Subject: small laser screed for floor crews

Hello,

We sell and hire out equipment to crews of three or four who lay concrete floors. They still pull a straightedge by hand, and it wears them out. We want a small radio-controlled laser screed: a machine that drives through the fresh concrete, strikes it off behind itself to the height of a rotating laser, and vibrates the surface. We expect to sell 40 a year.

The slabs are 100 to 200 mm thick, on a firm base that can carry the machine. Each pass should strike off at least 2 m and leave the surface within 3 mm of the laser plane. Allow for 1.5 kN of drag from the concrete and 30 kg of it clinging to the machine's working end. A pour lasts up to five hours, away from the mains, in air of up to 35 °C. Afterwards the machine is hosed down.

Between pours it moves itself at 2 km/h or more, climbs 15° trailer ramps and passes 3 m gates. For travel it must stay under 2.0 m high and 3.2 m long, and our trailers allow 650 kg with oil and fuel in.

The crews already own laser receivers. Each weighs 2.5 kg with its clamp, grips a 45 mm tube and runs on 12 V. These have to fit.

Emergency stops to ISO 13850 must be in reach from the front and from both sides. If the radio link drops, the machine must stop and hold where it stands, on a ramp too.

We need a factory cost of about 30,000 euros. You would build it in our own steel fabrication and machining shop, and no single tool may cost more than 10,000 euros.

Please send us a proposal.

Kind regards

## Design

**What the pour asks for**

My mass allowance is 500 kg, but a tally of the parts comes nearer 540 kg dry. Oil and petrol add about 43 kg, so I size for 585 kg, or 5.7 kN. The other loads are 1.5 kN of drag, possibly all on one side, 30 kg of clinging concrete, and a 15° ramp, which asks for 615 × 9.81 × sin 15° = 1.56 kN.

**Standing in wet concrete**

Tracks or skid steering would churn the concrete, and a two-wheeled machine needs a person to balance it. I choose four narrow wheels with steered front ones, and a head behind that closes the ruts. The wheels are 660 mm in diameter and 80 mm wide. The bottom of the 170 mm hub flange then lies 245 mm above the ground, 45 mm clear of the thickest slab. A 500 mm wheel would put it at 165 mm, in the concrete.

Five hours at 5.5 kW is 27.5 kWh. At 0.15 kWh/kg a battery would weigh about 180 kg and break the mass limit, so a 13 kW petrol engine drives a hydraulic pump. Engine, tank and starter battery sit far forward against the overhung head. Even so, I estimate only a quarter of the weight on the front axle.

**Pulling and climbing**

Each wheel has a 200 cm³ orbital motor. At 100 bar it gives 270 Nm, or 270 / 0.33 = 818 N at the tyre. Rear drive alone would give 1.64 kN against 1.5 kN of drag and leave almost nothing for rolling. Four driven wheels can give 3.27 kN. The front pair carries only about 1.4 kN of weight, so at a friction of 0.5 it adds 0.7 kN, which still makes 2.3 kN in all. A flow divider keeps the loaded rear pair pulling when a front wheel slips. At 23 rpm the machine does 2.9 km/h.

Both pump sections, 33 l/min at 100 bar, take 5.5 kW. If all of it becomes heat, the 7 kW cooler holds the oil about 31 K above the air.

**Steering a light, rocking axle**

The front axle rocks 8° each way, so all four wheels stay on the ground. A 40/25 cylinder pulls 3.8 kN at 50 bar on a 130 mm arm; at full lock the lever shrinks to 100 mm and leaves about 380 Nm. Scrubbing both tyres takes about 150 Nm, and one wheel driving alone adds 818 × 0.13 = 106 Nm. With the whole front axle's load on one wheel at 2 g, the 40 mm kingpin sees 2.9 kN × 130 mm / 6,283 mm³ = 60 MPa.

**Two lifts that must not fight each other**

Each side of the head follows its own receiver. When the head rolls 5°, the feet, 910 mm apart, draw 3.5 mm closer. Two rigid cylinders would bend their rods, so the right one is clamped and the left one swings on trunnions.

The rods also guide the head against the drag. On a 100 mm slab the drag acts 622 mm below the lower guide band. Spread over one half of the 2.3 m cutting edge, it acts outside the nearer rod and puts 1,500 × (575 + 455) / 910 = 1.7 kN on it. At 35 mm that is 1,700 × 622 / 4,209 = 251 MPa; a 25 mm rod would see over 600 MPa. The rod passes through both ends of the 50 mm bore, so the area is 1,001 mm² up and down and the valve acts alike both ways. That gives 10 kN at 100 bar for a head of about 100 kg with clinging concrete, and 50 mm/s at 3 l/min.

The stroke puts the edge anywhere from 25 to 425 mm above the ground. The upper end is for the ramp: with the machine pitched 15°, the rear edge of the head still clears the ground by about 115 mm. The slope sensor sits beyond the crossbeam's end and the spot lamp stands above its lower edge, since below it they would take up 52 and 55 mm of the gap over the plough.

**Striking and shaking**

The plough is a folded channel of 6 mm aluminium, because steel here would add to the overhang. A stainless strip on its front cuts the level. It is 2,300 mm long and can be set down as it wears. Angled wings feed it, and a blade trails behind.

The vibrating beam hangs on four links and floats 20 mm each way, so little of its vertical shake reaches the plough. Rubber mounts would sag and tilt the sole. Each link is a turnbuckle instead: one turn moves 3 mm over a 75 mm spacing, or 2.3°. Fore and aft the links do pass on the vibrator's 2 kN, so a rib backs each hanger.

**Forty a year from a fabrication shop**

The cost aim speaks against castings of our own, since 40 machines a year would hardly repay the patterns. The frame is sawn 90 × 50 × 3 tube with laser-cut plate, welded in a jig. Its tail arms climb 150 mm to a folded crossbeam that carries the lifts. Pins, hubs and cylinder parts are turned. The pivot pin's two seats are bored after the nose frame is welded, since welding would pull them out of line.

The hood could be hand-laid laminate, but that costs hours on each one, and an injection mould breaks the limit. ABS vacuum formed over one male tool suits 40 a year; it asks for draft and rounded corners. The vibrating beam is a hollow extrusion with two solid lands for its screws, which needs only a die.

Engine, pump, motors, valves, cooler, battery, lamps and the controls, except for our own relay board, are bought.

**Receivers, hoses and stops**

A 45 mm pole slides in each 60 mm mast over 500 mm and is clamped by hand. The receivers can look over the engine at work and come down for travel. Their cables are coiled to follow the lifts. The front motor hoses hang in free bows about 1 m long; full lock with full rock needs 0.88 m.

Stop buttons sit on the front stand and on both masts, in series with the radio's stop contacts. At the ends of the crossbeam the side buttons would lie over 0.7 m inside the blade's ends, and anyone beside the blade would have to lean over it. On the masts they are 0.74 to 1.14 m above the ground, and their leads hang in free bows that follow the lifts. A stop earths the ignition and unloads the pump, and springs set the rear brakes.

**Building and servicing it**

Weld the frame, then fit axle, power pack, oil tank, controls and wheels. Cylinders and head are built on the bench. Masts, hoses and hood come last. The hood rests on two pegs and two wing screws and lifts off without tools. Three axle pivots, two feet and the left cylinder's two pillow blocks take grease.

**Check against the brief**

- Slabs of 100 to 200 mm: met, edge range 25 to 425 mm, or to 335 mm once the lift ends lower.
- Strike-off of 2 m: met, 2.30 m cut and 2.19 m vibrated.
- Within 3 mm of the laser: to be tested. I estimate that full drag pitches the head 0.7°, which lowers the edge about 2 mm against the receivers; the slope sensor on the plough has to correct that.
- Drag and clinging concrete: drive and lift forces suffice on paper; rolling resistance in concrete is to be tested.
- Five hours: to be tested. 22 l at about 3.3 l/h gives 6.7 h.
- 35 °C: about 66 °C oil by calculation, to be tested. Hosing down: to be tested.
- 2 km/h: 2.9 km/h by calculation.
- 15° ramp: drive force suffices, since at the 140 bar relief the rear pair alone gives 2 × 818 × 1.4 = 2.3 kN against 1.56 kN. Once the lift ends lower, the head clears the ground by only about 28 mm, to be tried. Holding needs about 260 Nm from each rear brake, to be confirmed with the supplier.
- Gate: met, 2.62 m over the wings. That exceeds the 2.55 m road limit, so the wings, two bolts each, come off for the trailer and leave 2.50 m.
- Height: met, 1.75 m with lifts up and masts in, 1.66 m once the lift ends lower. Length: met, 2.82 m at the worst steering angle.
- 650 kg: about 585 kg estimated, to be weighed.
- Receivers: the 45 mm tube and the 12 V supply are met. The controls read receivers over CAN, so the crews' units have to be checked for that.
- Stops and lost link: provided, to be validated to ISO 13850. The side buttons lie 1,250 − 1,142 = 108 mm inside the blade's ends, and their reach has to be tried there.
- 30,000 euros and the tool limit: not costed; parts, hours and each tool have to be priced before release. Welded plate, the formed hood and bought hydraulics serve both limits.

Weak spots remain. The front axle is light. On a 100 mm slab, full drag on the left half loads each of that cylinder's pillow blocks with 1,700 × 626 / 124 = 8.6 kN, more than the usual static rating of 7.8 kN for a 25 mm insert, so a stronger bearing is needed: a 30 mm insert, usually rated at 11.3 kN, which asks for thicker trunnion pins and a slightly longer and wider crossbeam. Its block is 42.9 mm high, so a 30 mm pin would end 2 mm under the top of the cylinder head's collar, too close for the 5 mm weld, and that collar has to be worked out anew too. A 2 g bump puts 4.3 kN on a rear motor's shaft, more than the 4 kN that the front motors are rated for, so the supplier must confirm it. At full lift only 30 mm stays between plough and crossbeam, where a hand needs 100 mm, so the head rises only while the operator holds the switch. That doesn't save a helper's hand, so a sleeve in each cylinder must end the lift 90 mm lower and leave 120 mm, the gap that ISO 13854 asks for an arm, and guards must keep arms away from the feet, which take up 76 mm of it and leave only 44 mm. A fixed plate would only move the trap to its own edge, so a guard that folds with the lift has to be worked out. On the ramp the head then clears the ground by only 115 − 90 × cos 15° = 28 mm, which has to be tried. The lower end of the stroke has to be worked out with the sleeves: one lift that sinks alone by about 100 mm rolls the head 6.2° and drives a wing into the ground. With the edge at 185 mm the 5° limit stops the wing about 32 mm short, but on a 100 mm slab it touches at about 3°, so the roll needs a tighter limit there. The model that follows still lacks these sleeves and guards, and the stronger bearings with their new collar, thicker trunnion pins and longer, wider crossbeam, and it can't be released for building until it has them all.

design.py (build123d, millimetres) builds the pieces and their assembly, and ends with product, the parts list, where each made piece names the folder of its shop programs. Part 1 of 6:

FILE: design.py
"""Radio-controlled laser screed: four driven wheels, two lift cylinders, a plough and a vibrating beam.

x runs from the engine to the head, y to the machine's right, z up; the origin is on the ground under the rear axle.
"""

import functools
import math

from build123d import *


piece = functools.cache
SIDES = (-1, 1)  # left, right
X, Y, Z = Vector(1, 0, 0), Vector(0, 1, 0), Vector(0, 0, 1)
UP = (Align.CENTER, Align.CENTER, Align.MIN)
CLEAR = {3: 3.4, 4: 4.5, 6: 6.6, 8: 9, 10: 11, 12: 13.5}  # clearance holes
PITCH = {3: 0.5, 4: 0.7, 6: 1, 8: 1.25, 10: 1.5, 12: 1.75, 16: 2, 20: 2.5}
TAP_DRILL = {6: 5, 8: 6.8, 10: 8.5, 12: 10.2, 16: 14, 20: 17.5}
HEX = {6: (10, 4, 6), 8: (13, 5.3, 8), 10: (16, 6.4, 10), 12: (18, 7.5, 12)}  # across flats, head height, nut size
FLANGED = {8: (13, 8.1, 18, 1.2), 10: (15, 9.2, 22.3, 1.5), 12: (16, 11.5, 26.6, 1.8)}  # across flats, head height, flange and its edge
WEDGE_T = 2.5  # a pair of M8 wedge-lock washers
CAP = {3: (5.5, 2.5), 4: (7, 3), 6: (10, 5), 8: (13, 6)}  # socket head and its key
EDGE, TAP_DEPTH = 0.5, 30  # broken edges, and the M12 holes in the ends of pins

# Wheels
WHEEL_R, TYRE_W, TRACK_Y, FRONT_X = 330, 80, 540, -1360
LUGS, LUG_H, LUG_GAP = 48, 11, 14
RIM_R, RIM_T, RIM_W = 255, 6, 70
DISC_T, SPOKES, SPOKE_W, WINDOW_R = 12, 8, 66, 238
FRONT_PHASE = 22.5
HUB_D, HUB_FLANGE_T, HUB_NECK_D, HUB_SHOULDER_D, HUB_NOSE_D, HUB_RECESS_D = 170, 15, 64, 114, 108, 88
HUB_Y, HUB_BORE_L, HUB_L = 476, 60, 90
HUB_FACE = TRACK_Y - DISC_T / 2 - HUB_Y
WHEEL_PCD, WHEEL_BOLTS = 140, 5
SHAFT_D, KEY_W, KEY_TOP = 32, 10, 19.3  # DIN 6885 key on the motor's shaft
MOTOR_Y, MOTOR_PILOT, MOTOR_HOLES, MOTOR_BOLT_D, MOTOR_FLANGE_T = 455, 82.55, 106.4, 13, 14  # SAE A flange
MOTOR_D, MOTOR_L, BRAKED_L = 96, 165, 215
BRAKED_PORTS = (200, 170, 140)  # from the flange: A, B, brake
DROP_T, DROP_R, DROP_W, DROP_IN_Y, GUSSET_T, GUSSET_X = 10, 15, 180, 350, 6, 76
END_CAP_D, END_CAP_T = 50, 6

# Chassis
RAIL_H, RAIL_W, RAIL_T, RAIL_R = 90, 50, 3, 6
RAIL_BOTTOM, CHASSIS_Y, CHASSIS_FRONT = 470, 400, -885
RAIL_TOP, RAIL_Z = RAIL_BOTTOM + RAIL_H, RAIL_BOTTOM + RAIL_H / 2
INNER_Y = CHASSIS_Y - RAIL_W
KNEE_X, TAIL_ANGLE, TAIL_CLIMB, TAIL_RISE = 285, 35, 45, 150  # the arms turn in and climb, as seen from above and from the side
TAIL_RUN = TAIL_RISE / math.tan(math.radians(TAIL_CLIMB))
TAIL_IN = TAIL_RUN * math.tan(math.radians(TAIL_ANGLE))
RAIL_FROM, RAIL_Y = CHASSIS_FRONT + RAIL_W / 2, CHASSIS_Y - RAIL_W / 2
RAIL_L, TAIL_ARM_L = KNEE_X - RAIL_FROM, math.hypot(TAIL_RUN, TAIL_IN, TAIL_RISE)
STUB_X, STUB_Y, STUB_Z = KNEE_X + TAIL_RUN, RAIL_Y - TAIL_IN, RAIL_Z + TAIL_RISE  # level again up to the crossbeam
TAIL_PAN_T, TAIL_PAN_L = 3, 195
REAR_MEMBER_X = 235
LASHING_X, LASHING_D, LASHING_BAR = -800, 48, 10
REAR_LASHING_X = 160  # the four eyes lie round the centre of mass
FLOOR_T, FLOOR_Z = 3, 480
NOSE_Y, NOSE_T, NOSE_X, BULKHEAD_X = 200, 12, FRONT_X + 74, -1186
NOSE_RAIL_L = CHASSIS_FRONT - NOSE_X - NOSE_T
ENGINE_PLATE_T, ENGINE_PLATE_X = 6, (-1115, -845)
STRUT_T, TRAY_T, TRAY_Z, TRAY_X, TRAY_Y = 8, 5, 755, (-1700, -1340), 310
FUEL_AT, FUEL_SIZE = (-1520, -170), (330, 250, 320)
FUEL_OUTLET = (120, 70)
FUEL_SCREWS = [(FUEL_AT[0] + x, FUEL_AT[1] + y) for x in (-120, 120) for y in (-85, 85)]
POST_W, POST_T, POST_L, POST_PLAY, BAND_W, BAND_T, BAND_Z = 20, 3, 255, 0.5, 20, 4, 945
CAGE_X, CAGE_Y = FUEL_SIZE[0] / 2 + POST_PLAY + POST_T, FUEL_SIZE[1] / 2 + POST_PLAY + POST_T
STAND_T, STAND_W, STAND_X, STAND_TOP, STAND_REACH = 5, 70, -1356, 1085, 250
STAND_Y = FUEL_AT[1] + CAGE_Y + BAND_T + STAND_W / 2
STAND_STOP, STAND_LAMP, ISOLATOR_Z = 60, 205, 860
BATTERY_AT, BATTERY_SIZE, BATTERY_BOLT_Y = (-1530, 170), (207, 175, 175), 105  # EN 50342-2 LBN1 case
BATTERY_POLE, BATTERY_POLE_H = (80, 60), 18  # sunk below the lid
BATTERY_CORNER_L, BATTERY_CLAMP_T = 40, 5
BRIDGE_T, BRIDGE_X, BRIDGE_W, BRIDGE_Y, BRIDGE_TOP = 3, 110, 220, 372, 760

# Front axle and steering
AXLE_Z, AXLE_H, AXLE_W, AXLE_FLANGE_T, AXLE_WEB_T, AXLE_WEB_X = 540, 115, 100, 6, 5, 25
KINGPIN_Y, PIN_D, PIN_TAIL_D, PIN_HEAD_T, KINGPIN_HEAD, KINGPIN_TOP_D, SQUARE = 410, 40, 36, 10, 48, 38, 30
SLEEVE_D, SLEEVE_L, BUSH_D, BUSH_L, BUSH_FLANGE_D, BUSH_FLANGE_T = 70, 137, 50, 35, 58, 5
JOURNAL_L = SLEEVE_L + 2 * BUSH_FLANGE_T + 0.3
DIRT_SEAL_CORD, PIVOT_CAP_D, GUN_HOLE_D = 6, 68, 22  # an O-ring lies round each bush's flange, and grease purges past it
NIPPLE_THREAD, NIPPLE_TAP = 6, 10  # DIN 71412 A
ROCK, ROCK_STOP_Y, ROCK_STOP_Z, ROCK_STOP_D, ROCK_STOP_L = 8, 125, 530, 30, 72
ARM_T, ARM_Z, ARM_REAR, ARM_FRONT = 20, RAIL_BOTTOM + JOURNAL_L, (130, 20), 130
BALL_W, BALL_REACH = 16, 54  # rod end M12
TIE_D, TIE_Y, TIE_Z = 20, KINGPIN_Y - ARM_REAR[1], ARM_Z - BALL_W / 2
TIE_ENGAGED = 18  # of each rod end's thread, so that its jam nut clears the arm at full lock
TIE_L = 2 * (TIE_Y - BALL_REACH + TIE_ENGAGED)
RAM_CLOSED, RAM_STROKE, RAM_PORT_H, RAM_PORTS = 325, 150, 35, (46, 224)
LUG_TOP, LUG_ROOT = AXLE_Z + AXLE_H / 2 - AXLE_FLANGE_T, (60, 220)  # it lies against the top flange
RAM_X, RAM_Y, RAM_Z = FRONT_X - ARM_FRONT, RAM_CLOSED + RAM_STROKE / 2 - KINGPIN_Y, (LUG_TOP + ARM_Z) / 2
LUG_T, RAM_THREAD, TIE_BOLT_D, SQUARE_PLAY = 20, 16, 12.2, 0.04
SHOULDER_L, SHOULDER_THREAD_L = 30, 22

# Engine and hydraulics
PTO_X, CRANK_Z, CRANK_H, MOUNT_H = -830, 750, 154, 30
MOUNTS = [(x, y) for x in (-250, -70) for y in (-100, 100)]
CLEANER_X, CLEANER_Z = -980, 1255
BELL_L, BELL_PCD, PUMP_HOLES = 105, 146, [(y, z) for y in (-36, 36) for z in (-48, 48)]
ENGINE_PILOT, PUMP_PILOT, PILOT_H, PUMP_JOURNAL = 110, 36.5, 5, 20  # the pump's is that of a group 2 flange
SILENCER_AT, GUARD_R, SHIELD_T, SHIELD_X = (-135, 240, 195), 56, 1, (-20, 98)
OIL_AT, OIL_SIZE, OIL_T, OIL_R, OIL_BASE_T, OIL_LID_T = (-250, 140), (340, 400, 250), 3, 6, 5, 10
OIL_TOP = FLOOR_Z + OIL_BASE_T + OIL_SIZE[2] + OIL_LID_T
OIL_FEET = [(x, y) for x in (-188, 188) for y in (-150, 150)]
FILTER_AT, BREATHER_AT, STRAINER_AT = (-80, 120), (90, 120), (-90, -50)
LID_HOLE_D, LID_SCREW = 64, 48
MANIFOLD_AT, MANIFOLD_SIZE, MANIFOLD_FEET = (-430, -235), (260, 160, 110), [(x, y) for x in (-100, 100) for y in (-45, 45)]
MANIFOLD_ROWS, MANIFOLD_PORTS = (40, 85), (-60, -20, 20, 60)
MANIFOLD_COILS = [(x, -55) for x in range(-110, 111, 44)] + [(-10, -12)]  # forward, reverse, left, right, brake release, divider's bypass, dump
HAND_PUMP_AT, TOW_VALVE_AT = (-100, -12), (-55, -12)
COOLER_AT, COOLER_SIZE, COOLER_FEET = (-660, 312), (320, 70, 400), [(x, y) for x in (-100, 100) for y in (-25, 25)]
COOLER_INLET, COOLER_OUTLET, FAN_D, FAN_Z = (135, 60), (-22, 301), 280, 240
COWL_L, COWL_H, COWL_T, COWL_W, COWL_CORNER = 310, 318, 2, 39, 30
DRAIN_AT, DRAIN_D, DRAIN_L, DRAIN_THREAD = (120, -150), 30, 14, 16
HOSE_WAY_X, FRONT_WAY, REAR_WAY, WAY_R = -670, (130, 170), (70, 100), 25
REAR_WAY_Y = MOTOR_Y - BRAKED_PORTS[1]
FUSE_AT, FUSE_SIZE, FUSE_SCREWS = (-790, -90), (56, 28, 26), 76
EARTH_AT, EARTH_LUG_T, EARTH_LUG_L, ENGINE_EARTH = (-775, 170), 3, 34, (100, -125)

# Control box
BOX_AT, BOX_SIZE, BOX_FLOOR_T, BOX_LID_H, DAMPER_H = (BRIDGE_X, -130, BRIDGE_TOP + 20), (240, 400, 100), 8, 20, 20
DAMPERS = [(x, y) for x in (-90, 90) for y in (-150, 150)]
LID_SCREWS = [(x, y) for x in (-110, 110) for y in (-190, 190)]
BOARD_AT, BOARD_SIZE, BOARD_T, STANDOFF_H = (-15, -85), (150, 190), 2.4, 10
BOARD_HOLES = [(x, y) for x in (-70, 70) for y in (-90, -17, 37, 90)]
BOARD_Z, BOARD_PEG, BOARD_PEG_D = BOX_FLOOR_T + STANDOFF_H, (-4.4, -59.2), 2.4  # the peg of the vibrator's fuse holder
TERMINAL_INSET = 8
FRONT_TERMINALS = {"minus": -78, "plus": -46, "key": -31, "engine": 0, "fan": 27, "stand": 58}  # y on the board
REAR_TERMINALS = {"crossbeam": -50, "controller": 12, "stops": 63}
SIDE_TERMINALS = {"safety": -32, "radio": 25}  # x on the board
GLAND_Z = BOARD_Z + BOARD_T + 6
CONTROLLER_AT, RADIO_AT, SAFETY_AT = (0, 145), (45, 68), (-55, 68)
CONTROLLER_SIZE, RADIO_SIZE, SAFETY_SIZE = (130, 90, 45), (70, 50, 35), (60, 22, 55)
FRONT_GLANDS = {name: BOARD_AT[1] + y for name, y in (FRONT_TERMINALS | {"fan": 32, "stand": 64}).items() if name != "key"} | {"controller": CONTROLLER_AT[1] - 25}
REAR_GLANDS = {name: BOARD_AT[1] + y for name, y in REAR_TERMINALS.items()} | {"controller": CONTROLLER_AT[1] - 25}
KEY_AT = (-70, 76)

HOOD_WALL, HOOD_FRONT, HOOD_TAB, HOOD_REAR, HOOD_Y = 4, -860, -915, 445, 398
HOOD_DRAFT, HOOD_EDGE, HOOD_CORNER, HOOD_CROWN = 3, 24, 70, 1700
HOOD_ROOF = [(-1000, 1085), (-860, 1134), (-740, 1162), (-600, 1172), (-450, 1148), (-270, 1076), (-150, 1027), (-30, 993), (130, 971), (280, 946), (400, 908), (520, 850)]
SKIRT_OUT, SKIRT_H, SKIRT_EDGE, SKIRT_BLEND, SKIRT_KNEE, SKIRT_SLOPE, TAB_H, TAB_R = 10, 54, 30, 16, 275, 38, 34, 10
HOOD_WINDOWS = [(-590, 965, 390, 150, 35), (10, 870, 130, 64, 14)]  # x, z, length, height, corner
HOOD_VENT = (-425, 150, 130, 240, 50)  # x, y, length, width, corner
HOOD_GRILLE, GRILLE_Z = (280, 32, 12), range(660, 845, 46)  # slots before the oil cooler, on the right: length, height, corner
HOOD_NOTCH_W, HOOD_NOTCH_TOP, HOOD_NOTCH_R = 640, 720, 10  # clears the tail and its hoses
STRAP_X, STRAP_W, STRAP_T, STRAP_DOWN, STRAP_UP, RIVET_NUT_D, RIVET_NUT_HEAD = (-520, 80), 30, 3, 85, 24, 11, 0.8
STRAP_PAD_W, STRAP_PLAY, STRAP_MOUTH, PEG_D, PEG_L = 100, 0.5, 22, 11, 4

# Crossbeam
HEAD_X, LIFT_Y = 660, 455
BEAM_W, BEAM_Y, BEAM_TOP, BEAM_H, BEAM_END_H, BEAM_T, BEAM_R = 184, 528, 740, 140, 52, 5, 6
BEAM_REAR_TAPER, BEAM_FRONT_TAPER = 375, 470
BEAM_FRONT, BEAM_REAR = HEAD_X - BEAM_W / 2, HEAD_X + BEAM_W / 2
STUB_L = BEAM_FRONT - STUB_X
PILLOW_X, PILLOW_H, PILLOW_BOLTS, PILLOW_FOOT_T = 62, 36.5, 105, 15  # UCP205
FLANGE_W, FLANGE_T, FLANGE_BOLTS, SEAT_T = 130, 15, 100, 5
SWING_HOLE_D, ROD_HOLE_D = 86, 50  # under the left and the right cylinder
VALVE_Y, VALVE_PORT_Y, VALVE_SCREWS = 195, 70, [(x, y) for x in (-38, 38) for y in (-50, 50)]
BLOCK_Y, BLOCK_SIZE, BLOCK_PITCH, BLOCK_ROWS, BLOCK_SERVICE, BLOCK_SCREW_X = 54, (90, 104, 80), 34, (22, 58), 18, 30
JUNCTION_Y, JUNCTION_SIZE, JUNCTION_SCREW_X = -57, (140, 94, 64), 50
JUNCTION_GLANDS, JUNCTION_GLAND_Z, VIBRATOR_GLAND_X = {"crossbeam": -31, "stops": 0, "controller": 31}, 42, 48
TOP_SOCKETS, LOW_SOCKETS = (-48, -16, 16), [(x, y) for x in (-13, 13) for y in (-26, 26)] + [(13, 0)]
SOCKET_Y, SOCKET_H, SOCKET_THREAD_L, PLUG_L = 24, 14, 8, 40  # M12 x 1, IEC 61076-2-101
LAMP_Y, LAMP_Z, SPOT_Z = 312, 675, 632
HOSE_ARM_Y, HOSE_ARM_Z, HOSE_ARM_W, HOSE_ARM_L = 140, 657, 50, 100
LAMP_LEAD, SPOT_LEAD = 42, 30  # beside the studs
BEAM_RIB_H, RIB_WAY_X, RIB_WAY_Z = 130, 20, 700
BEAM_FLOOR_T, HAND_HOLE, SOCKET_HOLE_D = 4, (120, 200, 40), 26
DOUBLER_W, DOUBLER_T = 160, 8
LEAD_GROMMET, HOSE_GROMMET = (20, 6), (35, 28)  # hole and bore; an M12 plug passes the bare hole

# Lift cylinders
BORE, ROD_D, BARREL_D, LIFT_DOWN, LIFT_UP = 50, 35, 70, 160, 240
CYLINDER_Z, COLLAR_L, HEAD_D, BARREL_L = BEAM_TOP + SEAT_T, 55, 84, 480
GLAND_THREAD, GLAND_PITCH, LAND_D, SPIGOT_L, PISTON_L = 56, 1.5, 58, 24, 32
WIPER_GROOVE, SEAL_GROOVE, BAND_GROOVE, ORING_GROOVE = (43, 2, 7), (45, 9.5, 17.5), (40, 20.5, 35.5), (54, 57.5, 61)  # diameter, from, to
WIPER_MOUTH, METAL_GAP = 40.5, 0.5  # ISO 6195 A leaves room for the wiper's lip; only the guide bands touch rod and bore
PISTON_GROOVE, PISTON_BAND_GROOVE = (39, 13.9, 18.1), (45, 4, 9.6)  # ISO 7425-1 and ISO 10766
STUD_GROOVE = (25.2, 14.65, 17.35)  # seals the piston on its pilot
FLATS_AF, FLATS_L, FLATS_R = 30, 14, 8  # for a spanner
PORT_D, PORT_PITCH, PORT_Z, ANNULUS_D, ANNULUS_Z = 13.157, 1.337, 44, 40, 38.5  # Rp 1/4 ports, for R 1/4 studs set with sealant
THREAD_RELIEF = (53.6, COLLAR_L + 9, COLLAR_L + 12)  # diameter, from, to
MOUTH = (10, 23, 25.5, 28)  # into the barrel: thread, relief, shoulder, end of the piston's lead-in
SPANNER_D, SPANNER_DEPTH, SPANNER_PCD = 5, 6, 56  # for a pin spanner
SPACER_D, SPACER_T, SPACER_L = 25, 6, COLLAR_L - 0.2  # short, so that the flange clamps the cylinder's head
CLAMP_BAND = 0.04  # plus or minus, on the lengths of spacer and head
ELBOW_H, ELBOW_L = 38, 70  # from the port's face to the hose, and along the hose end
STRAIGHT_END_L = 60  # from the adapter's seat to the hose
ADAPTER_HEX, ADAPTER_L, SWIVEL_THREAD, SWIVEL_NUT = 6, 16, 14, (8, 24)  # ISO 8434-1, 8L
TRUNNION_D, TRUNNION_L, TRUNNION_Z = 25, 48, BEAM_TOP + PILLOW_H
TRUNNION_DEPTH = 8  # the seat only locates the pin for welding
BARREL_Z = CYLINDER_Z + COLLAR_L
PISTON_Z = BARREL_Z + SPIGOT_L + LIFT_DOWN
ROD_BOTTOM, ROD_TIP, STUD_D, STUD_THREAD_L = 450, 1510, 20, 26
LOWER_ROD_L, UPPER_ROD_L = PISTON_Z - ROD_BOTTOM, ROD_TIP - PISTON_Z - PISTON_L
ROD_COLLAR_L, COLLAR_GROOVE, FOOT_STUD_L = 40, (34, 18.5, 21.5), 60  # the groove: diameter, from, to
PISTON_STUD_L, PISTON_THREAD_L, STUD_RELIEF_D, ROD_TAP = 88, 30, 16.4, 66  # the thread runs out in a DIN 76 relief under the pilot
ROD_PILOT_D, ROD_PILOT_L = 22, 20  # H7/g6: it centres the piston, and reaches so far into the lower rod

# Head
PLOUGH_W, PLOUGH_Y, PLOUGH_TOP, PLOUGH_H, PLOUGH_T, PLOUGH_R, RIB_T = 200, 1150, 330, 125, 6, 9, 5
PLOUGH_FRONT, PLOUGH_REAR = HEAD_X - PLOUGH_W / 2, HEAD_X + PLOUGH_W / 2
FINISH_Z = 185
SENSOR_Y = -640  # beyond the crossbeam's end, so that it takes up none of the gap below
BLADE_Y, BLADE_H, BLADE_T, BLADE_BOLT_Z, BLADE_BOLTS = 1250, 103, 6, 248, (-1080, -635, -200, 200, 635, 1080)
STRIP_H, STRIP_T, STRIP_BEVEL, STRIP_LAND, STRIP_BOLTS, WING_BOLTS = 102, 4, 30, 1, (-700, -350, 0, 350, 700), (1040, 1110)
STRIP_Z, STRIP_SET = FINISH_Z + STRIP_H / 2, 6  # its edge cuts the finished level, and is set down in slots as it wears
WING_T, WING_FLAT, WING_L, WING_ANGLE = 5, 150, 170, 30
FOOT_T, FOOT_R, FOOT_L, FOOT_W, FOOT_H, FOOT_PIN_D, FOOT_PIN_Z = 8, 12, 140, 120, 76, 20, 372
FOOT_BOLTS = [(x, y) for x in (-28, 28) for y in (-44, 44)]
FOOT_BLOCK = (123, 45, 55)
FOOT_BUSH_D, FOOT_BUSH_L, FOOT_PIN_HEAD, FOOT_PIN_TAP = 23, 25, 30, 22
FOOT_BUSH_SUNK, FOOT_SEAL_CORD, FOOT_NIPPLE_X = 2.5, 1.8, 28  # an O-ring lies in each mouth of the bore
FOOT_BLOCK_TOP = ROD_BOTTOM - ROD_COLLAR_L
COUPLERS, SLEEVE_OUTSIDE = [(732, 1020), (732, 1130)], 48
LINK_Y, LINK_X, LINK_Z, LINK_RISE, LINK_L, LINK_DROOP = 440, 812, 247, 75, 135, 6
LINK_THREAD, LINK_NUT_AF, LINK_NUT_L, LINK_TAP = 10, 17, 67, 24  # a turn of an upper link tilts the sole by 2.3 degrees
CHEEK_GAP, CHEEK_T, PIVOT_D = 14, 6, 10.2
LINK_DX, LINK_DZ = LINK_L * math.cos(math.radians(LINK_DROOP)), LINK_L * math.sin(math.radians(LINK_DROOP))
HANGER_T, HANGER_W, HANGER_H, HANGER_LIP, HANGER_BOLT_Y = 5, 110, 130, 36, 39
HANGER_X = PLOUGH_REAR + BLADE_T
STOP_D, STOP_BORE, STOP_L, STOP_ARM_T, FLOAT_TRAVEL = 16, 10.2, 14, 8, 20  # it floats so far each way
STOP_ARM_Y = CHEEK_GAP / 2 + CHEEK_T + 2  # each arm runs beside a cheek, so the beam cannot sway on its rod ends
FLOAT_X, FLOAT_W, FLOAT_H, FLOAT_Y, FLOAT_WALL, FLOAT_CAP_T = 895, 205, 20, 1090, 4, 3
FLOAT_LANDS, LAND_W, FLOAT_TAP = (35, 140), 16, 16.5
FLOAT_TOP = FINISH_Z + FLOAT_H
BASE_RAIL_X, BASE_RAIL_W, BASE_RAIL_Y, BASE_RAIL_T, BASE_RAIL_SCREWS = 905, 155, 550, 5, (-520, -350, -180, 180, 350, 520)
BASE_RAIL_TOP = FLOAT_TOP + BASE_RAIL_T
VIBRATOR_X, VIBRATOR_H, VIBRATOR_SCREW_Y = FLOAT_X + sum(FLOAT_LANDS) / 2, 48, 31

# Masts
MAST_Y, MAST_D, MAST_T, MAST_TOP = 1080, 60, 3, 1215
MAST_FOOT_D, MAST_FLANGE_T, MAST_FOOT_H, MAST_PCD, MAST_DRAIN_D = 140, 16, 128, 116, 40
MAST_COLLAR_D, MAST_COLLAR_L, MAST_COLLAR_SEAT, LEVER_Z = 70, 70, 30, 50
POLE_D, POLE_T, POLE_TOP, GUIDE_L, MAST_UP = 45, 5, 1755, 150, 100
GUIDE_PIN_D, GUIDE_PIN_L, GUIDE_PIN_Z = 8, 50, 30
MAST_STOP_OUT, MAST_STOP_Z, MAST_STOP_W, MAST_STOP_H, MAST_STOP_T = 62, 900, 76, 20, 5  # the side stop buttons' brackets
POLE_BOTTOM = MAST_TOP - MAST_UP - GUIDE_L
KNOB_X = 82
CLAMP_H, RECEIVER_SIZE, RECEIVER_OFFSET, RECEIVER_Z, RECEIVER_TURN = 100, (72, 165, 300), 76, 1560, 48
MAST_DOWN = POLE_TOP - CLAMP_H - (MAST_TOP - MAST_COLLAR_SEAT + MAST_COLLAR_L)


def sin(degrees):
    return math.sin(math.radians(degrees))


def cos(degrees):
    return math.cos(math.radians(degrees))


def tan(degrees):
    return math.tan(math.radians(degrees))


def at(x, y, z, up=Z, along=None):
    """A place whose z axis points along up, and whose x axis along the product's x (or y) unless another is named."""
    return Plane((x, y, z), x_dir=along or (Y if abs(Vector(up).X) > 0.99 else X), z_dir=up).location


def half_section(*points):
    """The half section of a turned piece, from (diameter, z) points."""
    with BuildSketch(Plane.XZ) as section:
        Polygon(*[(d / 2, z) for d, z in points], align=None)
    return section.sketch


def ring(outside, inside, length, edge=EDGE):
    """The half section of a plain ring with broken edges."""
    a, b, e = outside, inside, edge
    return half_section((b + 2 * e, 0), (a - 2 * e, 0), (a, e), (a, length - e), (a - 2 * e, length), (b + 2 * e, length), (b, length - e), (b, e))


def tube_section(w, h, wall, r):
    """A rectangular hollow section across x."""
    with BuildSketch(Plane.YZ) as section:
        RectangleRounded(w, h, r)
        RectangleRounded(w - 2 * wall, h - 2 * wall, r - wall, mode=Mode.SUBTRACT)
    return section.sketch


def folded(plane, outside, t, r):
    """The section of a folded sheet: its outside runs through the points and turns left at each bend."""
    points = [Vector(p) for p in outside]
    inward = [Z.cross(b - a).normalized() for a, b in zip(points, points[1:])]
    mitres = [inward[0], *((a + b) / (1 + a.dot(b)) for a, b in zip(inward, inward[1:])), inward[-1]]
    inside = [p + m * t for p, m in zip(points, mitres)]
    with BuildSketch(plane) as section:
        with BuildLine():
            FilletPolyline(*points, radius=r + t)
            FilletPolyline(*inside, radius=r)
            Line(points[0], inside[0])
            Line(points[-1], inside[-1])
        make_face()
    return section.sketch


def circles(plane, d, places):
    """Holes of one size."""
    with BuildSketch(plane) as holes:
        with Locations(*places):
            Circle(d / 2)
    return holes.sketch


def spanner_flats(z):
    """Two flats at a rod's end, as the side of an end mill leaves them."""
    with BuildSketch(Plane.XZ) as flats:
        with Locations(*[(s * (FLATS_AF / 2 + FLATS_R), z) for s in SIDES]):
            SlotOverall(2 * FLATS_L, 2 * FLATS_R, rotation=90)
    return flats.sketch


def on_circle(pcd, count, start=0):
    return [(pcd / 2 * cos(start + k * 360 / count), pcd / 2 * sin(start + k * 360 / count)) for k in range(count)]


def shifted(origin, places):
    return [(origin[0] + x, origin[1] + y) for x, y in places]


def nipples(size, places, length=20):
    """Hexagon hose adapters that stand on the places."""
    with BuildPart() as adapters:
        for place in places:
            with BuildSketch(Plane(place)):
                RegularPolygon(size / 2, 6, major_radius=False)
            extrude(amount=length / 2)
            with Locations(place):
                Cylinder(0.42 * size, length, align=UP)
    return adapters.part


# ---------------------------------------------------------------- chassis


def tail_way(s):
    """The direction of the tail's arm on side s."""
    return Vector(TAIL_RUN, -s * TAIL_IN, TAIL_RISE).normalized()


def knee_mitre(s):
    """The normal of the compound mitres at both ends of that arm: it halves the bend, so that wall meets wall all round."""
    return (X + tail_way(s)).normalized()


def tail_arm_place(s):
    """About the arm's middle. The left arm is the right one turned end for end."""
    mitre = knee_mitre(s)
    middle = Vector(KNEE_X, s * RAIL_Y, RAIL_Z) + tail_way(s) * TAIL_ARM_L / 2
    return at(*middle, (Z - mitre * 2 * mitre.Z) * s, tail_way(s) * s)


@piece
def make_right_rail():
    with BuildPart() as rail:
        extrude(tube_section(RAIL_W, RAIL_H, RAIL_T, RAIL_R), amount=RAIL_L + 100, both=True)
        split(bisect_by=Plane((0, 0, 0), z_dir=(1, 1, 0)))
        split(bisect_by=Plane((RAIL_L, 0, 0), z_dir=-knee_mitre(1)))
        extrude(circles(Plane.XZ, RIVET_NUT_D, [(x - RAIL_FROM, 0) for x in STRAP_X]), amount=-RAIL_W, mode=Mode.SUBTRACT)
    return rail.part


@piece
def make_left_rail():
    with BuildPart() as rail:
        mirror(make_right_rail(), about=Plane.XZ)
    return rail.part


@piece
def make_tail_arm():
    a, b, c = knee_mitre(1)
    with BuildPart() as arm:
        extrude(tube_section(RAIL_W, RAIL_H, RAIL_T, RAIL_R), amount=TAIL_ARM_L, both=True)
        for s in SIDES:
            split(bisect_by=Plane((s * TAIL_ARM_L / 2, 0, 0), z_dir=Vector(-a, b, c) * s))
    return arm.part


@piece
def make_right_stub():
    """From the arm's upper mitre to the crossbeam."""
    with BuildPart() as stub:
        extrude(tube_section(RAIL_W, RAIL_H, RAIL_T, RAIL_R), amount=STUB_L, both=True)
        split(bisect_by=Plane((0, 0, 0), z_dir=knee_mitre(1)))
    return stub.part


@piece
def make_left_stub():
    with BuildPart() as stub:
        mirror(make_right_stub(), about=Plane.XZ)
    return stub.part


@piece
def make_front_member():
    with BuildPart() as member:
        extrude(tube_section(RAIL_W, RAIL_H, RAIL_T, RAIL_R), amount=CHASSIS_Y + 50, both=True)
        for s in SIDES:
            split(bisect_by=Plane((s * RAIL_Y, 0, 0), z_dir=(-s, -1, 0)))
    return member.part


@piece
def make_rear_member():
    with BuildPart() as member:
        extrude(tube_section(RAIL_W, RAIL_H, RAIL_T, RAIL_R), amount=INNER_Y, both=True)
    return member.part


@piece
def make_nose_rail():
    with BuildPart() as rail:
        extrude(tube_section(RAIL_W, RAIL_H, RAIL_T, RAIL_R), amount=NOSE_RAIL_L, dir=X)
    return rail.part


def fuse_bolts():
    return shifted(FUSE_AT, [(0, s * FUSE_SCREWS / 2) for s in SIDES])


@piece
def make_floor():
    front, rear = CHASSIS_FRONT + RAIL_W, REAR_MEMBER_X - RAIL_W / 2
    with BuildPart() as floor:
        with BuildSketch():
            with Locations(((front + rear) / 2, 0)):
                Rectangle(rear - front, 2 * INNER_Y)
            with Locations((HOSE_WAY_X, MANIFOLD_AT[1])):  # hose ways and drains
                RectangleRounded(*FRONT_WAY, WAY_R, mode=Mode.SUBTRACT)
            with Locations(*[(0, s * REAR_WAY_Y) for s in SIDES]):
                RectangleRounded(*REAR_WAY, WAY_R, mode=Mode.SUBTRACT)
            with Locations((HOSE_WAY_X, 20), (110, 0)):
                Circle(60, mode=Mode.SUBTRACT)
            with Locations(*shifted(OIL_AT, [DRAIN_AT])):
                Circle(DRAIN_D / 2 + 10, mode=Mode.SUBTRACT)
            with Locations(*fuse_bolts()):
                Circle(CLEAR[6] / 2, mode=Mode.SUBTRACT)
            with Locations(*shifted(OIL_AT, OIL_FEET), *shifted(MANIFOLD_AT, MANIFOLD_FEET), *shifted(COOLER_AT, COOLER_FEET), EARTH_AT):
                Circle(CLEAR[8] / 2, mode=Mode.SUBTRACT)
        extrude(amount=FLOOR_T)
    return floor.part


def pivot_plate(half):
    """The outline of a plate that carries the axle's pin, about that pin."""
    with BuildSketch() as outline:
        with Locations((0, RAIL_Z - AXLE_Z)):
            Rectangle(2 * half, RAIL_H)
        Circle(38)
        fillet(outline.vertices().filter_by(lambda v: abs(v.X) < 40 and v.Y > 0), 20)
        Circle(PIN_TAIL_D / 2, mode=Mode.SUBTRACT)
    return outline.sketch


@piece
def make_nose_plate():
    with BuildPart() as plate:
        extrude(pivot_plate(NOSE_Y), amount=NOSE_T)
        extrude(circles(Plane.XY, ROCK_STOP_D + 0.3, [(s * ROCK_STOP_Y, ROCK_STOP_Z - AXLE_Z) for s in SIDES]), amount=NOSE_T, mode=Mode.SUBTRACT)
    return plate.part


@piece
def make_bulkhead():
    with BuildPart() as plate:
        extrude(pivot_plate(NOSE_Y - RAIL_W), amount=NOSE_T)
    return plate.part


@piece
def make_rock_stop():
    with BuildPart() as stop:
        Cylinder(ROCK_STOP_D / 2, ROCK_STOP_L, align=UP)
    return stop.part


@piece
def make_engine_plate():
    front, rear = (x - PTO_X for x in ENGINE_PLATE_X)
    with BuildPart() as plate:
        with BuildSketch():
            with Locations(((front + rear) / 2, 0)):
                RectangleRounded(rear - front, 2 * NOSE_Y - 30, 10)
            with Locations((sum(x for x, _ in MOUNTS) / len(MOUNTS), 0)):
                RectangleRounded(110, 130, 30, mode=Mode.SUBTRACT)  # reaches the oil drain
            with Locations(*MOUNTS):
                Circle(CLEAR[8] / 2, mode=Mode.SUBTRACT)
        extrude(amount=ENGINE_PLATE_T)
    return plate.part


@piece
def make_strut():
    top = TRAY_Z - TRAY_T - RAIL_TOP
    with BuildPart() as strut:  # about the nose rail's top, over the axle
        with BuildSketch() as outline:
            Polygon((160, -65), (300, -65), (300, 40), (120, top), (-170, top), (-170, top - 14), (30, top - 60), (90, 100), (160, 100), align=None)
            fillet(outline.vertices().filter_by(lambda v: 20 < v.Y < top - 20), 25)
        extrude(amount=STRUT_T)
    return strut.part


@piece
def make_tray():
    middle = sum(TRAY_X) / 2
    with BuildPart() as tray:
        with BuildSketch():
            RectangleRounded(TRAY_X[1] - TRAY_X[0], 2 * TRAY_Y, 6)
            with Locations(*shifted((-middle, 0), [*FUEL_SCREWS, *((BATTERY_AT[0], BATTERY_AT[1] + s * BATTERY_BOLT_Y) for s in SIDES)])):
                Circle(CLEAR[8] / 2, mode=Mode.SUBTRACT)
            with Locations((BATTERY_AT[0] - middle, BATTERY_AT[1] - 25)):
                Circle(30, mode=Mode.SUBTRACT)  # drain
        extrude(amount=TRAY_T)
    return tray.part


def angle_section():
    with BuildSketch() as section:
        Polygon((0, 0), (POST_W, 0), (POST_W, POST_T), (POST_T, POST_T), (POST_T, POST_W), (0, POST_W), align=None)
    return section.sketch


@piece
def make_cage_post():
    with BuildPart() as post:
        extrude(angle_section(), amount=POST_L)
    return post.part


@piece
def make_battery_corner():
    with BuildPart() as corner:
        extrude(angle_section(), amount=BATTERY_CORNER_L)
    return corner.part


@piece
def make_long_band():
    with BuildPart() as band:
        Box(2 * (CAGE_X + BAND_T), BAND_T, BAND_W)
    return band.part


@piece
def make_short_band():
    with BuildPart() as band:
        Box(2 * CAGE_Y, BAND_T, BAND_W)
    return band.part


@piece
def make_lamp_stand():
    high = STAND_TOP - TRAY_Z
    with BuildPart() as stand:
        extrude(folded(Plane.XZ, [(0, 0), (0, high), (-STAND_REACH, high)], STAND_T, 8), amount=STAND_W / 2, both=True)
        extrude(circles(Plane.XY.offset(high), 22.3, [(-STAND_STOP, 0)]), amount=-STAND_T, mode=Mode.SUBTRACT)
        extrude(circles(Plane.XY.offset(high), CLEAR[8], [(-STAND_LAMP, 0)]), amount=-STAND_T, mode=Mode.SUBTRACT)
        extrude(circles(Plane.YZ, 22.3, [(0, ISOLATOR_Z - TRAY_Z)]), amount=-STAND_T, mode=Mode.SUBTRACT)
    return stand.part


@piece
def make_bridge():
    high = BRIDGE_TOP - RAIL_TOP
    with BuildPart() as bridge:
        extrude(folded(Plane.YZ, [(BRIDGE_Y, 0), (BRIDGE_Y, high), (-BRIDGE_Y, high), (-BRIDGE_Y, 0)], BRIDGE_T, 4), amount=BRIDGE_W / 2, both=True)
        extrude(circles(Plane.XY.offset(high), CLEAR[6], shifted((0, BOX_AT[1]), DAMPERS)), amount=-BRIDGE_T, mode=Mode.SUBTRACT)
    return bridge.part


@piece
def make_cooler_cowl():
    """Stands on the right rail and closes the gap between the hood's slots and the oil cooler."""
    half, c = COWL_L / 2, COWL_CORNER
    with BuildPart() as cowl:
        extrude(folded(Plane.XZ, [(half, 0), (half, COWL_H - c), (half - c, COWL_H), (c - half, COWL_H), (-half, COWL_H - c), (-half, 0)], COWL_T, 3), amount=COWL_W, dir=Y)
        narrow = COWL_W - COWL_H * tan(HOOD_DRAFT)
        with BuildSketch(Plane.YZ):
            Polygon((COWL_W, 0), (COWL_W, COWL_H), (narrow, COWL_H), (narrow, COWL_H - c - 10), align=None)
        extrude(amount=COWL_L, both=True, mode=Mode.SUBTRACT)
    return cowl.part


TAIL_PAN = Plane((REAR_MEMBER_X + RAIL_W / 2 + TAIL_PAN_T * sin(TAIL_CLIMB), 0, FLOOR_Z - FLOOR_T), x_dir=(cos(TAIL_CLIMB), 0, sin(TAIL_CLIMB)), z_dir=(-sin(TAIL_CLIMB), 0, cos(TAIL_CLIMB)))


@piece
def make_tail_pan():
    """Its edges follow the inner faces of the rails, and from the mitre on those of the arms."""
    mitre, corner = knee_mitre(1), TAIL_PAN.from_local_coords((0, INNER_Y, 0))
    knee = (Vector(KNEE_X, RAIL_Y, RAIL_Z) - corner).dot(mitre) / TAIL_PAN.x_dir.dot(mitre)
    narrow = INNER_Y - (TAIL_PAN_L - knee) * cos(TAIL_CLIMB) * tan(TAIL_ANGLE)
    with BuildPart() as pan:
        with BuildSketch():
            Polygon((0, -INNER_Y), (knee, -INNER_Y), (TAIL_PAN_L, -narrow), (TAIL_PAN_L, narrow), (knee, INNER_Y), (0, INNER_Y), align=None)
        extrude(amount=TAIL_PAN_T)
    return pan.part


# ---------------------------------------------------------------- wheels, axle and steering


@piece
def make_motor_bracket():
    """About the motor's flange; the wheel is on the +y side."""
    high, inward = RAIL_BOTTOM - WHEEL_R, DROP_IN_Y - MOTOR_Y
    with BuildPart() as bracket:
        extrude(folded(Plane.YZ, [(DROP_T, -65), (DROP_T, high), (inward, high)], DROP_T, DROP_R), amount=DROP_W / 2, both=True)
        fillet(bracket.edges().filter_by(Axis.Y).group_by(Axis.Z)[0], 45)
        extrude(circles(Plane.XZ, MOTOR_PILOT + 0.3, [(0, 0)]), amount=-DROP_T, mode=Mode.SUBTRACT)  # SAE A pilot
        extrude(circles(Plane.XZ, MOTOR_BOLT_D, on_circle(MOTOR_HOLES, 2)), amount=-DROP_T, mode=Mode.SUBTRACT)
        extrude(circles(Plane.XY.offset(high), PIN_D, [(0, KINGPIN_Y - MOTOR_Y)]), amount=-DROP_T, mode=Mode.SUBTRACT)
    return bracket.part


@piece
def make_gusset():
    with BuildPart() as gusset:  # about the bracket's inside corner
        with BuildSketch():
            Polygon((-DROP_R - 2, 0), (-95, 0), (-95, -12), (-12, -135), (0, -135), (0, -DROP_R - 2), align=None)
        extrude(amount=GUSSET_T)
    return gusset.part


@piece
def make_hub():
    back = HUB_FACE - HUB_FLANGE_T
    with BuildPart() as hub:
        revolve(half_section((SHAFT_D + 2 * EDGE, 0), (HUB_NECK_D - 2, 0), (HUB_NECK_D, 1), (HUB_NECK_D, back - 24),
                             (HUB_SHOULDER_D, back - 10), (HUB_SHOULDER_D, back), (HUB_NOSE_D, back),
                             (HUB_NOSE_D, HUB_L - 3), (HUB_NOSE_D - 6, HUB_L), (HUB_RECESS_D + 2, HUB_L), (HUB_RECESS_D, HUB_L - 1),
                             (HUB_RECESS_D, HUB_BORE_L), (SHAFT_D, HUB_BORE_L), (SHAFT_D, EDGE)), axis=Axis.Z)
        with Locations((KEY_TOP / 2, 0, 0)):
            Box(KEY_TOP, KEY_W, HUB_BORE_L, align=UP, mode=Mode.SUBTRACT)
    return hub.part


@piece
def make_hub_flange():
    with BuildPart() as flange:
        Cylinder(HUB_D / 2, HUB_FLANGE_T, align=UP)
        Hole(HUB_NOSE_D / 2 + 0.2)
        with Locations(*on_circle(WHEEL_PCD, WHEEL_BOLTS)):
            Hole(6)
    return flange.part


@piece
def make_end_cap(d):
    with BuildPart() as cap:
        Cylinder(d / 2, END_CAP_T, align=UP)
        Hole(CLEAR[12] / 2)
    return cap.part


@piece
def make_wheel_disc():
    with BuildSketch() as windows:
        Circle(WINDOW_R)
        with PolarLocations(0, SPOKES // 2, angular_range=180):
            Rectangle(3 * WINDOW_R, SPOKE_W, mode=Mode.SUBTRACT)
        fillet(windows.vertices(), 10)
    with BuildPart() as disc:
        Cylinder(RIM_R - RIM_T, DISC_T, align=UP)
        extrude(windows.sketch, amount=DISC_T, dir=Z, mode=Mode.SUBTRACT)
        Hole(HUB_NOSE_D / 2 + 0.2)
        with Locations(*on_circle(WHEEL_PCD, WHEEL_BOLTS)):
            Hole(CLEAR[12] / 2)
    return disc.part


@piece
def make_rim():
    with BuildPart() as rim:
        Cylinder(RIM_R, RIM_W)
        Hole(RIM_R - RIM_T)
    return rim.part


@piece
def make_axle_flange():
    with BuildPart() as flange:
        with BuildSketch():
            SlotCenterToCenter(2 * KINGPIN_Y, AXLE_W, rotation=90)
            with Locations(*[(0, s * KINGPIN_Y) for s in SIDES]):
                Circle(SLEEVE_D / 2 + 0.15, mode=Mode.SUBTRACT)
            Circle(GUN_HOLE_D / 2, mode=Mode.SUBTRACT)  # a grease gun reaches the pivot through the upper one, and the lower one drains
        extrude(amount=AXLE_FLANGE_T)
    return flange.part


@piece
def make_axle_web():
    half = KINGPIN_Y - math.sqrt((SLEEVE_D / 2) ** 2 - AXLE_WEB_X**2)
    drop = ROCK_STOP_Z - AXLE_Z
    swing = ROCK_STOP_Y * sin(ROCK) + ROCK_STOP_D / 2
    with BuildPart() as web:
        with BuildSketch():
            Rectangle(2 * half, AXLE_H - 2 * AXLE_FLANGE_T)
            Circle(SLEEVE_D / 2 + 0.15, mode=Mode.SUBTRACT)
            with Locations(*[(s * ROCK_STOP_Y, drop * cos(ROCK)) for s in SIDES]):  # the rock stops end their travel in these windows
                RectangleRounded(ROCK_STOP_D + 16, 2 * swing, 6, mode=Mode.SUBTRACT)
        extrude(amount=AXLE_WEB_T)
    return web.part


@piece
def make_sleeve():
    with BuildPart() as sleeve:
        revolve(ring(SLEEVE_D, BUSH_D, SLEEVE_L, 1), axis=Axis.Z)
        extrude(circles(Plane.YZ, NIPPLE_THREAD, [(0, SLEEVE_L / 2)]), amount=-SLEEVE_D, mode=Mode.SUBTRACT)  # feeds the room between the bushes
    return sleeve.part


@piece
def make_ram_lug():
    root, (near, far) = ARM_FRONT - AXLE_WEB_X - AXLE_WEB_T, LUG_ROOT
    with BuildPart() as lug:  # about the cylinder's pin
        with BuildSketch() as outline:
            Polygon((-20, -20), (20, -20), (root - 30, near), (root, near), (root, far), (root - 30, far), (-20, 30), align=None)
            fillet(outline.vertices().filter_by(lambda v: v.X < 25), 18)
            Circle(RAM_THREAD / 2, mode=Mode.SUBTRACT)
        extrude(amount=LUG_T)
    return lug.part


@piece
def make_kingpin():
    """About the motor bracket's top; its head is welded to the underside."""
    top, end = JOURNAL_L + ARM_T - 0.5, -DROP_T - PIN_HEAD_T
    with BuildPart() as pin:
        revolve(half_section((0, end), (KINGPIN_HEAD - 2, end), (KINGPIN_HEAD, end + 1), (KINGPIN_HEAD, -DROP_T),
                             (PIN_D - 0.06, -DROP_T), (PIN_D - 0.06, JOURNAL_L - EDGE), (PIN_D - 2 * EDGE, JOURNAL_L),
                             (KINGPIN_TOP_D, JOURNAL_L), (KINGPIN_TOP_D, top - 1), (KINGPIN_TOP_D - 2, top),
                             (12, top), (12, top - TAP_DEPTH), (0, top - TAP_DEPTH)), axis=Axis.Z)
        with BuildSketch(Plane.XY.offset(JOURNAL_L)):
            Circle(PIN_D)
            Rectangle(SQUARE - SQUARE_PLAY, SQUARE - SQUARE_PLAY, mode=Mode.SUBTRACT)
        extrude(amount=ARM_T, mode=Mode.SUBTRACT)
    return pin.part


@piece
def make_pivot_pin():
    shoulder = 2 * (NOSE_X - FRONT_X)
    end = shoulder + BULKHEAD_X + NOSE_T - NOSE_X - 0.5
    with BuildPart() as pin:
        revolve(half_section((0, TAP_DEPTH), (12, TAP_DEPTH), (12, 0), (PIN_D - 2 * EDGE, 0),
                             (PIN_D - 0.06, EDGE), (PIN_D - 0.06, shoulder - EDGE), (PIN_D - 2 * EDGE, shoulder),
                             (PIN_TAIL_D - 0.04, shoulder), (PIN_TAIL_D - 0.04, end - 1), (PIN_TAIL_D - 2, end),
                             (12, end), (12, end - TAP_DEPTH), (0, end - TAP_DEPTH)), axis=Axis.Z)
    return pin.part


@piece
def make_steering_arm():
    with BuildPart() as arm:
        with BuildSketch() as outline:
            Polygon((-ARM_FRONT - 20, -18), (0, -36), (ARM_REAR[0] + 18, ARM_REAR[1] - 17), (ARM_REAR[0] + 18, ARM_REAR[1] + 17), (0, 36), (-ARM_FRONT - 20, 18), align=None)
            fillet(outline.vertices(), 15)
            Rectangle(SQUARE, SQUARE, mode=Mode.SUBTRACT)
        extrude(amount=ARM_T)
        with Locations(ARM_REAR):
            Hole(TIE_BOLT_D / 2)
        with Locations((-ARM_FRONT, 0)):
            Hole(RAM_THREAD / 2)
    return arm.part


@piece
def make_tie_rod():
    with BuildPart() as rod:
        Cylinder(TIE_D / 2, TIE_L)
        with Locations(*[at(0, 0, s * TIE_L / 2, Z * s) for s in SIDES]):
            Hole(6, TAP_DEPTH)
    return rod.part


# ---------------------------------------------------------------- oil tank, battery clamp and hood


@piece
def make_oil_tank_half():
    x, y = OIL_SIZE[0] / 2, OIL_SIZE[1] / 2
    with BuildPart() as half:
        extrude(folded(Plane.XY, [(0, -y), (x, -y), (x, y), (0, y)], OIL_T, OIL_R), amount=OIL_SIZE[2], dir=Z)
    return half.part


@piece
def make_oil_tank_base():
    with BuildPart() as base:
        with BuildSketch():
            RectangleRounded(OIL_SIZE[0] + 66, OIL_SIZE[1] + 12, 10)
            with Locations(*OIL_FEET):
                Circle(CLEAR[8] / 2, mode=Mode.SUBTRACT)
            with Locations(DRAIN_AT):
                Circle(DRAIN_D / 2 + 0.15, mode=Mode.SUBTRACT)
        extrude(amount=OIL_BASE_T)
    return base.part


def lid_screws():
    return [(x, y + s * LID_SCREW) for x, y in (FILTER_AT, BREATHER_AT, STRAINER_AT) for s in SIDES]


@piece
def make_oil_tank_lid():
    with BuildPart() as lid:
        with BuildSketch():
            RectangleRounded(OIL_SIZE[0] + 12, OIL_SIZE[1] + 12, 15)
            with Locations(FILTER_AT, BREATHER_AT, STRAINER_AT):
                Circle(LID_HOLE_D / 2, mode=Mode.SUBTRACT)
        extrude(amount=OIL_LID_T)
        with Locations(*lid_screws()):
            Hole(3)
    return lid.part


@piece
def make_battery_clamp():
    with BuildPart() as clamp:
        with BuildSketch():
            SlotCenterToCenter(2 * BATTERY_BOLT_Y, 30, rotation=90)
            with Locations(*[(0, s * BATTERY_BOLT_Y) for s in SIDES]):
                Circle(CLEAR[8] / 2, mode=Mode.SUBTRACT)
        extrude(amount=BATTERY_CLAMP_T)
    return clamp.part

def hood_plan(inset, z):
    """The hood's outline at height z, so far inside its skin."""
    step, tail = inset + (z - RAIL_TOP) * tan(HOOD_DRAFT), HOOD_Y - (HOOD_REAR - KNEE_X) * tan(TAIL_ANGLE)
    with BuildSketch(Plane.XY.offset(z)) as plan:
        Polygon((HOOD_TAB - 60, -HOOD_Y), (KNEE_X, -HOOD_Y), (HOOD_REAR, -tail), (HOOD_REAR, tail), (KNEE_X, HOOD_Y), (HOOD_TAB - 60, HOOD_Y), align=None)
        offset(amount=-step, kind=Kind.INTERSECTION)
        fillet(plan.vertices().filter_by(lambda v: v.X > 0), HOOD_CORNER - step)
    return plan.sketch


def hood_roof(inset):
    """All that lies under the crowned roof."""
    spine, rows = Spline(*[(x, 0, z) for x, z in HOOD_ROOF]), []
    for k in range(41):
        top, way = spine.position_at(k / 40), spine.tangent_at(k / 40)
        rows.append([top + Vector(0, y, -y * y / (2 * HOOD_CROWN)) - way.cross(Vector(0, 1, -y / HOOD_CROWN)).normalized() * inset for y in range(-450, 451, 75)])
    return Solid.extrude(Face.make_surface_from_array_of_points(rows, tol=0.01), (0, 0, -800))


@functools.cache
def hood_body(inset):
    """The hood with its skirt as a solid, so far inside its skin."""
    low, top, knee, roof = RAIL_TOP - 20, RAIL_TOP + SKIRT_H, SKIRT_KNEE - 25, hood_roof(inset)
    with BuildPart() as skirt:
        with BuildSketch(Plane.XZ) as side:
            Polygon((-1100, low - 20), (600, low - 20), (600, top + (600 - knee) * tan(SKIRT_SLOPE)), (knee, top), (-1100, top), align=None)
            offset(amount=-inset, kind=Kind.INTERSECTION)
            fillet(side.vertices().sort_by_distance((knee, top))[0], SKIRT_EDGE + inset)
        extrude(amount=500, both=True)
        loft([hood_plan(inset - SKIRT_OUT, z) for z in (low, 900)], ruled=True, mode=Mode.INTERSECT)
        fillet(skirt.edges().filter_by(lambda e: e.bounding_box().min.Z > top - 5 and e.center().X > HOOD_TAB and e.bounding_box().size.Y < 700), SKIRT_EDGE - inset)
    with BuildPart() as body:
        loft([hood_plan(inset, z) for z in (low, 1200)], ruled=True)
        add(roof, mode=Mode.INTERSECT)
        fillet(body.faces().sort_by(Axis.Z)[-1].edges().filter_by(lambda e: e.center().X > HOOD_TAB), HOOD_EDGE - inset)
        shell = body.part
        add(skirt.part)
        fillet(new_edges(shell, skirt.part, combined=body.part).filter_by(lambda e: e.center().X > HOOD_TAB and e.center().Z > RAIL_TOP), SKIRT_BLEND + inset)
    return body.part


@piece
def make_hood():
    outside, inside, tab = hood_body(0), hood_body(HOOD_WALL), RAIL_TOP + TAB_H
    with BuildPart() as hood:
        add(outside)
        add(inside, mode=Mode.SUBTRACT)
        with BuildSketch(Plane.XZ) as side:
            Polygon((HOOD_TAB, RAIL_TOP), (SKIRT_KNEE, RAIL_TOP), (600, RAIL_TOP + (600 - SKIRT_KNEE) * tan(SKIRT_SLOPE)),
                    (600, 1300), (HOOD_FRONT, 1300), (HOOD_FRONT, tab), (HOOD_TAB, tab), align=None)
            fillet(side.vertices().sort_by_distance((HOOD_FRONT, tab))[0], TAB_R)
            for x, z, length, height, corner in HOOD_WINDOWS:
                with Locations((x, z)):
                    RectangleRounded(length, height, corner, mode=Mode.SUBTRACT)
        extrude(amount=500, both=True, mode=Mode.INTERSECT)
        x, y, length, width, corner = HOOD_VENT
        with BuildSketch(Plane.XY.offset(1000)):
            with Locations((x, y), (x, -y)):
                RectangleRounded(length, width, corner)
        extrude(amount=300, mode=Mode.SUBTRACT)
        with BuildSketch(Plane.XZ):
            with Locations(*[(COOLER_AT[0], z) for z in GRILLE_Z]):
                RectangleRounded(*HOOD_GRILLE)
        extrude(amount=-500, mode=Mode.SUBTRACT)
        with BuildSketch(Plane.YZ.offset(SKIRT_KNEE)):
            with Locations((0, HOOD_NOTCH_TOP - 100)):
                RectangleRounded(HOOD_NOTCH_W, 200, HOOD_NOTCH_R)
        extrude(amount=300, mode=Mode.SUBTRACT)
    return hood.part


def forked_strap(stud):
    """About the hood's lower edge, which is on the +y side. The fork drops over a stud of that diameter, and its end rests on it."""
    half, seat = (stud + STRAP_PLAY) / 2, RAIL_Z - RAIL_TOP - STRAP_PLAY / 2
    with BuildPart() as strap:
        extrude(folded(Plane.YZ, [(0, -STRAP_DOWN), (0, 0), (-STRAP_UP * tan(HOOD_DRAFT), STRAP_UP)], STRAP_T, 4), amount=STRAP_PAD_W / 2, both=True)
        with BuildSketch(Plane.XZ):
            with Locations(*[(s * (STRAP_W + STRAP_PAD_W) / 2, 3) for s in SIDES]):
                Rectangle(STRAP_PAD_W, 2 * STRAP_DOWN, align=(Align.CENTER, Align.MAX))
            Polygon((-half, seat), (-half, seat - 15), (-STRAP_MOUTH / 2, -STRAP_DOWN), (STRAP_MOUTH / 2, -STRAP_DOWN), (half, seat - 15), (half, seat), align=None)
            with Locations((0, seat)):
                Circle(half)
        extrude(amount=2 * STRAP_T, both=True, mode=Mode.SUBTRACT)
    return strap.part


@piece
def make_hood_strap():
    with BuildPart() as strap:
        add(forked_strap(8))
    return strap.part


@piece
def make_hood_fork():
    with BuildPart() as fork:
        add(forked_strap(PEG_D))
    return fork.part


@piece
def make_relay_board():
    with BuildPart() as board:
        with BuildSketch():
            Rectangle(*BOARD_SIZE)
            with Locations(*BOARD_HOLES):
                Circle(1.6, mode=Mode.SUBTRACT)
            with Locations(BOARD_PEG):
                Circle(BOARD_PEG_D / 2, mode=Mode.SUBTRACT)
        extrude(amount=BOARD_T)
    return board.part


# ---------------------------------------------------------------- crossbeam and lift cylinders


def pillow_bolts():
    return [(s * PILLOW_X, -LIFT_Y + k * PILLOW_BOLTS / 2) for s in SIDES for k in SIDES]


def lamp_leads():
    return [*((s * (LAMP_Y + LAMP_LEAD), LAMP_Z) for s in SIDES), (-SPOT_LEAD, SPOT_Z)]


def deck_screws():
    return [(s * x, y) for s in SIDES for x, y in ((BLOCK_SCREW_X, BLOCK_Y), (JUNCTION_SCREW_X, JUNCTION_Y))]


def valve_bolts():
    return [p for s in SIDES for p in shifted((0, s * VALVE_Y), VALVE_SCREWS)]


def rib_ways():
    return [(s * RIB_WAY_X, RIB_WAY_Z - BEAM_TOP + BEAM_T) for s in SIDES]


def flange_bolts():
    return [(s * FLANGE_BOLTS / 2, k * FLANGE_BOLTS / 2) for s in SIDES for k in SIDES]


@piece
def make_crossbeam():
    """About the middle of its top."""
    half = BEAM_W / 2
    top, front, rear = Plane.XY.offset(-BEAM_T), Plane.YZ.offset(-half), Plane.YZ.offset(half - BEAM_T)
    with BuildPart() as beam:
        extrude(folded(Plane.XZ, [(half, -BEAM_H), (half, 0), (-half, 0), (-half, -BEAM_H)], BEAM_T, BEAM_R), amount=BEAM_Y, both=True)
        for flange, taper in ((front, BEAM_FRONT_TAPER), (rear, BEAM_REAR_TAPER)):
            with BuildSketch(flange):
                Polygon((taper, -BEAM_H), (BEAM_Y, -BEAM_H), (BEAM_Y, -BEAM_END_H), align=None)
                mirror(about=Plane.YZ)
            extrude(amount=BEAM_T, dir=X, mode=Mode.SUBTRACT)
        for face, d, places in (
            (top, SWING_HOLE_D, [(0, -LIFT_Y)]),  # the left cylinder swings in it
            (top, ROD_HOLE_D, [(0, LIFT_Y)]),
            (top, CLEAR[10], pillow_bolts()),
            (top, CLEAR[12], shifted((0, LIFT_Y), flange_bolts())),
            (top, CLEAR[8], valve_bolts() + deck_screws()),
            (rear, LEAD_GROMMET[0], shifted((0, -BEAM_TOP), lamp_leads())),
            (rear, HOSE_GROMMET[0], [(HOSE_ARM_Y, HOSE_ARM_Z - BEAM_TOP)]),
            (rear, CLEAR[8], [*((s * LAMP_Y, LAMP_Z - BEAM_TOP) for s in SIDES), (0, SPOT_Z - BEAM_TOP)]),
        ):
            extrude(circles(face, d, places), amount=BEAM_T, mode=Mode.SUBTRACT)
        with BuildSketch(top):  # ways for the plugs and hoses underneath
            with Locations((0, JUNCTION_Y)):
                RectangleRounded(54, 80, 12)
            with Locations((0, BLOCK_Y)):
                RectangleRounded(32, 68, 12)
        extrude(amount=BEAM_T, mode=Mode.SUBTRACT)
    return beam.part


def channel_end(width, height, r):
    """The outline of a plate that fills a folded channel, about the middle of its top edge."""
    with BuildSketch() as outline:
        Rectangle(width, height, align=(Align.CENTER, Align.MAX))
        fillet(outline.vertices().group_by(Axis.Y)[-1], r + 1)
    return outline.sketch


@piece
def make_beam_end():
    with BuildPart() as plate:
        extrude(channel_end(BEAM_W - 2 * BEAM_T, BEAM_END_H - BEAM_T, BEAM_R), amount=BEAM_T)
    return plate.part


@piece
def make_beam_rib():
    """Stands in line with a stub of the tail, and carries the head's twist into it."""
    with BuildPart() as rib:
        extrude(channel_end(BEAM_W - 2 * BEAM_T, BEAM_RIB_H, BEAM_R), amount=BEAM_T)
        with Locations(*rib_ways()):
            Hole(LEAD_GROMMET[0] / 2)
    return rib.part


@piece
def make_beam_floor():
    """Closes the channel between the ribs, so that both arms of the tail share a drag on one side."""
    with BuildPart() as floor:
        with BuildSketch():
            Rectangle(BEAM_W - 2 * BEAM_T, 2 * STUB_Y - BEAM_T)
            RectangleRounded(*HAND_HOLE, mode=Mode.SUBTRACT)  # reaches the plugs
            with Locations(*valve_bolts()):  # for a socket spanner, and to drain
                Circle(SOCKET_HOLE_D / 2, mode=Mode.SUBTRACT)
        extrude(amount=BEAM_FLOOR_T)
    return floor.part


def doubler(bore, bolt_d, bolt_places):
    """Lies under a cylinder, welded into both bends of the crossbeam and to its end."""
    with BuildPart() as plate:
        Box(DOUBLER_W, 2 * (BEAM_Y - BEAM_T - LIFT_Y), DOUBLER_T, align=UP)
        Hole(bore / 2)
        with Locations(*bolt_places):
            Hole(CLEAR[bolt_d] / 2)
    return plate.part


@piece
def make_left_doubler():
    with BuildPart() as plate:
        add(doubler(SWING_HOLE_D, 10, shifted((0, LIFT_Y), pillow_bolts())))
    return plate.part


@piece
def make_right_doubler():
    with BuildPart() as plate:
        add(doubler(ROD_HOLE_D, 12, flange_bolts()))
    return plate.part
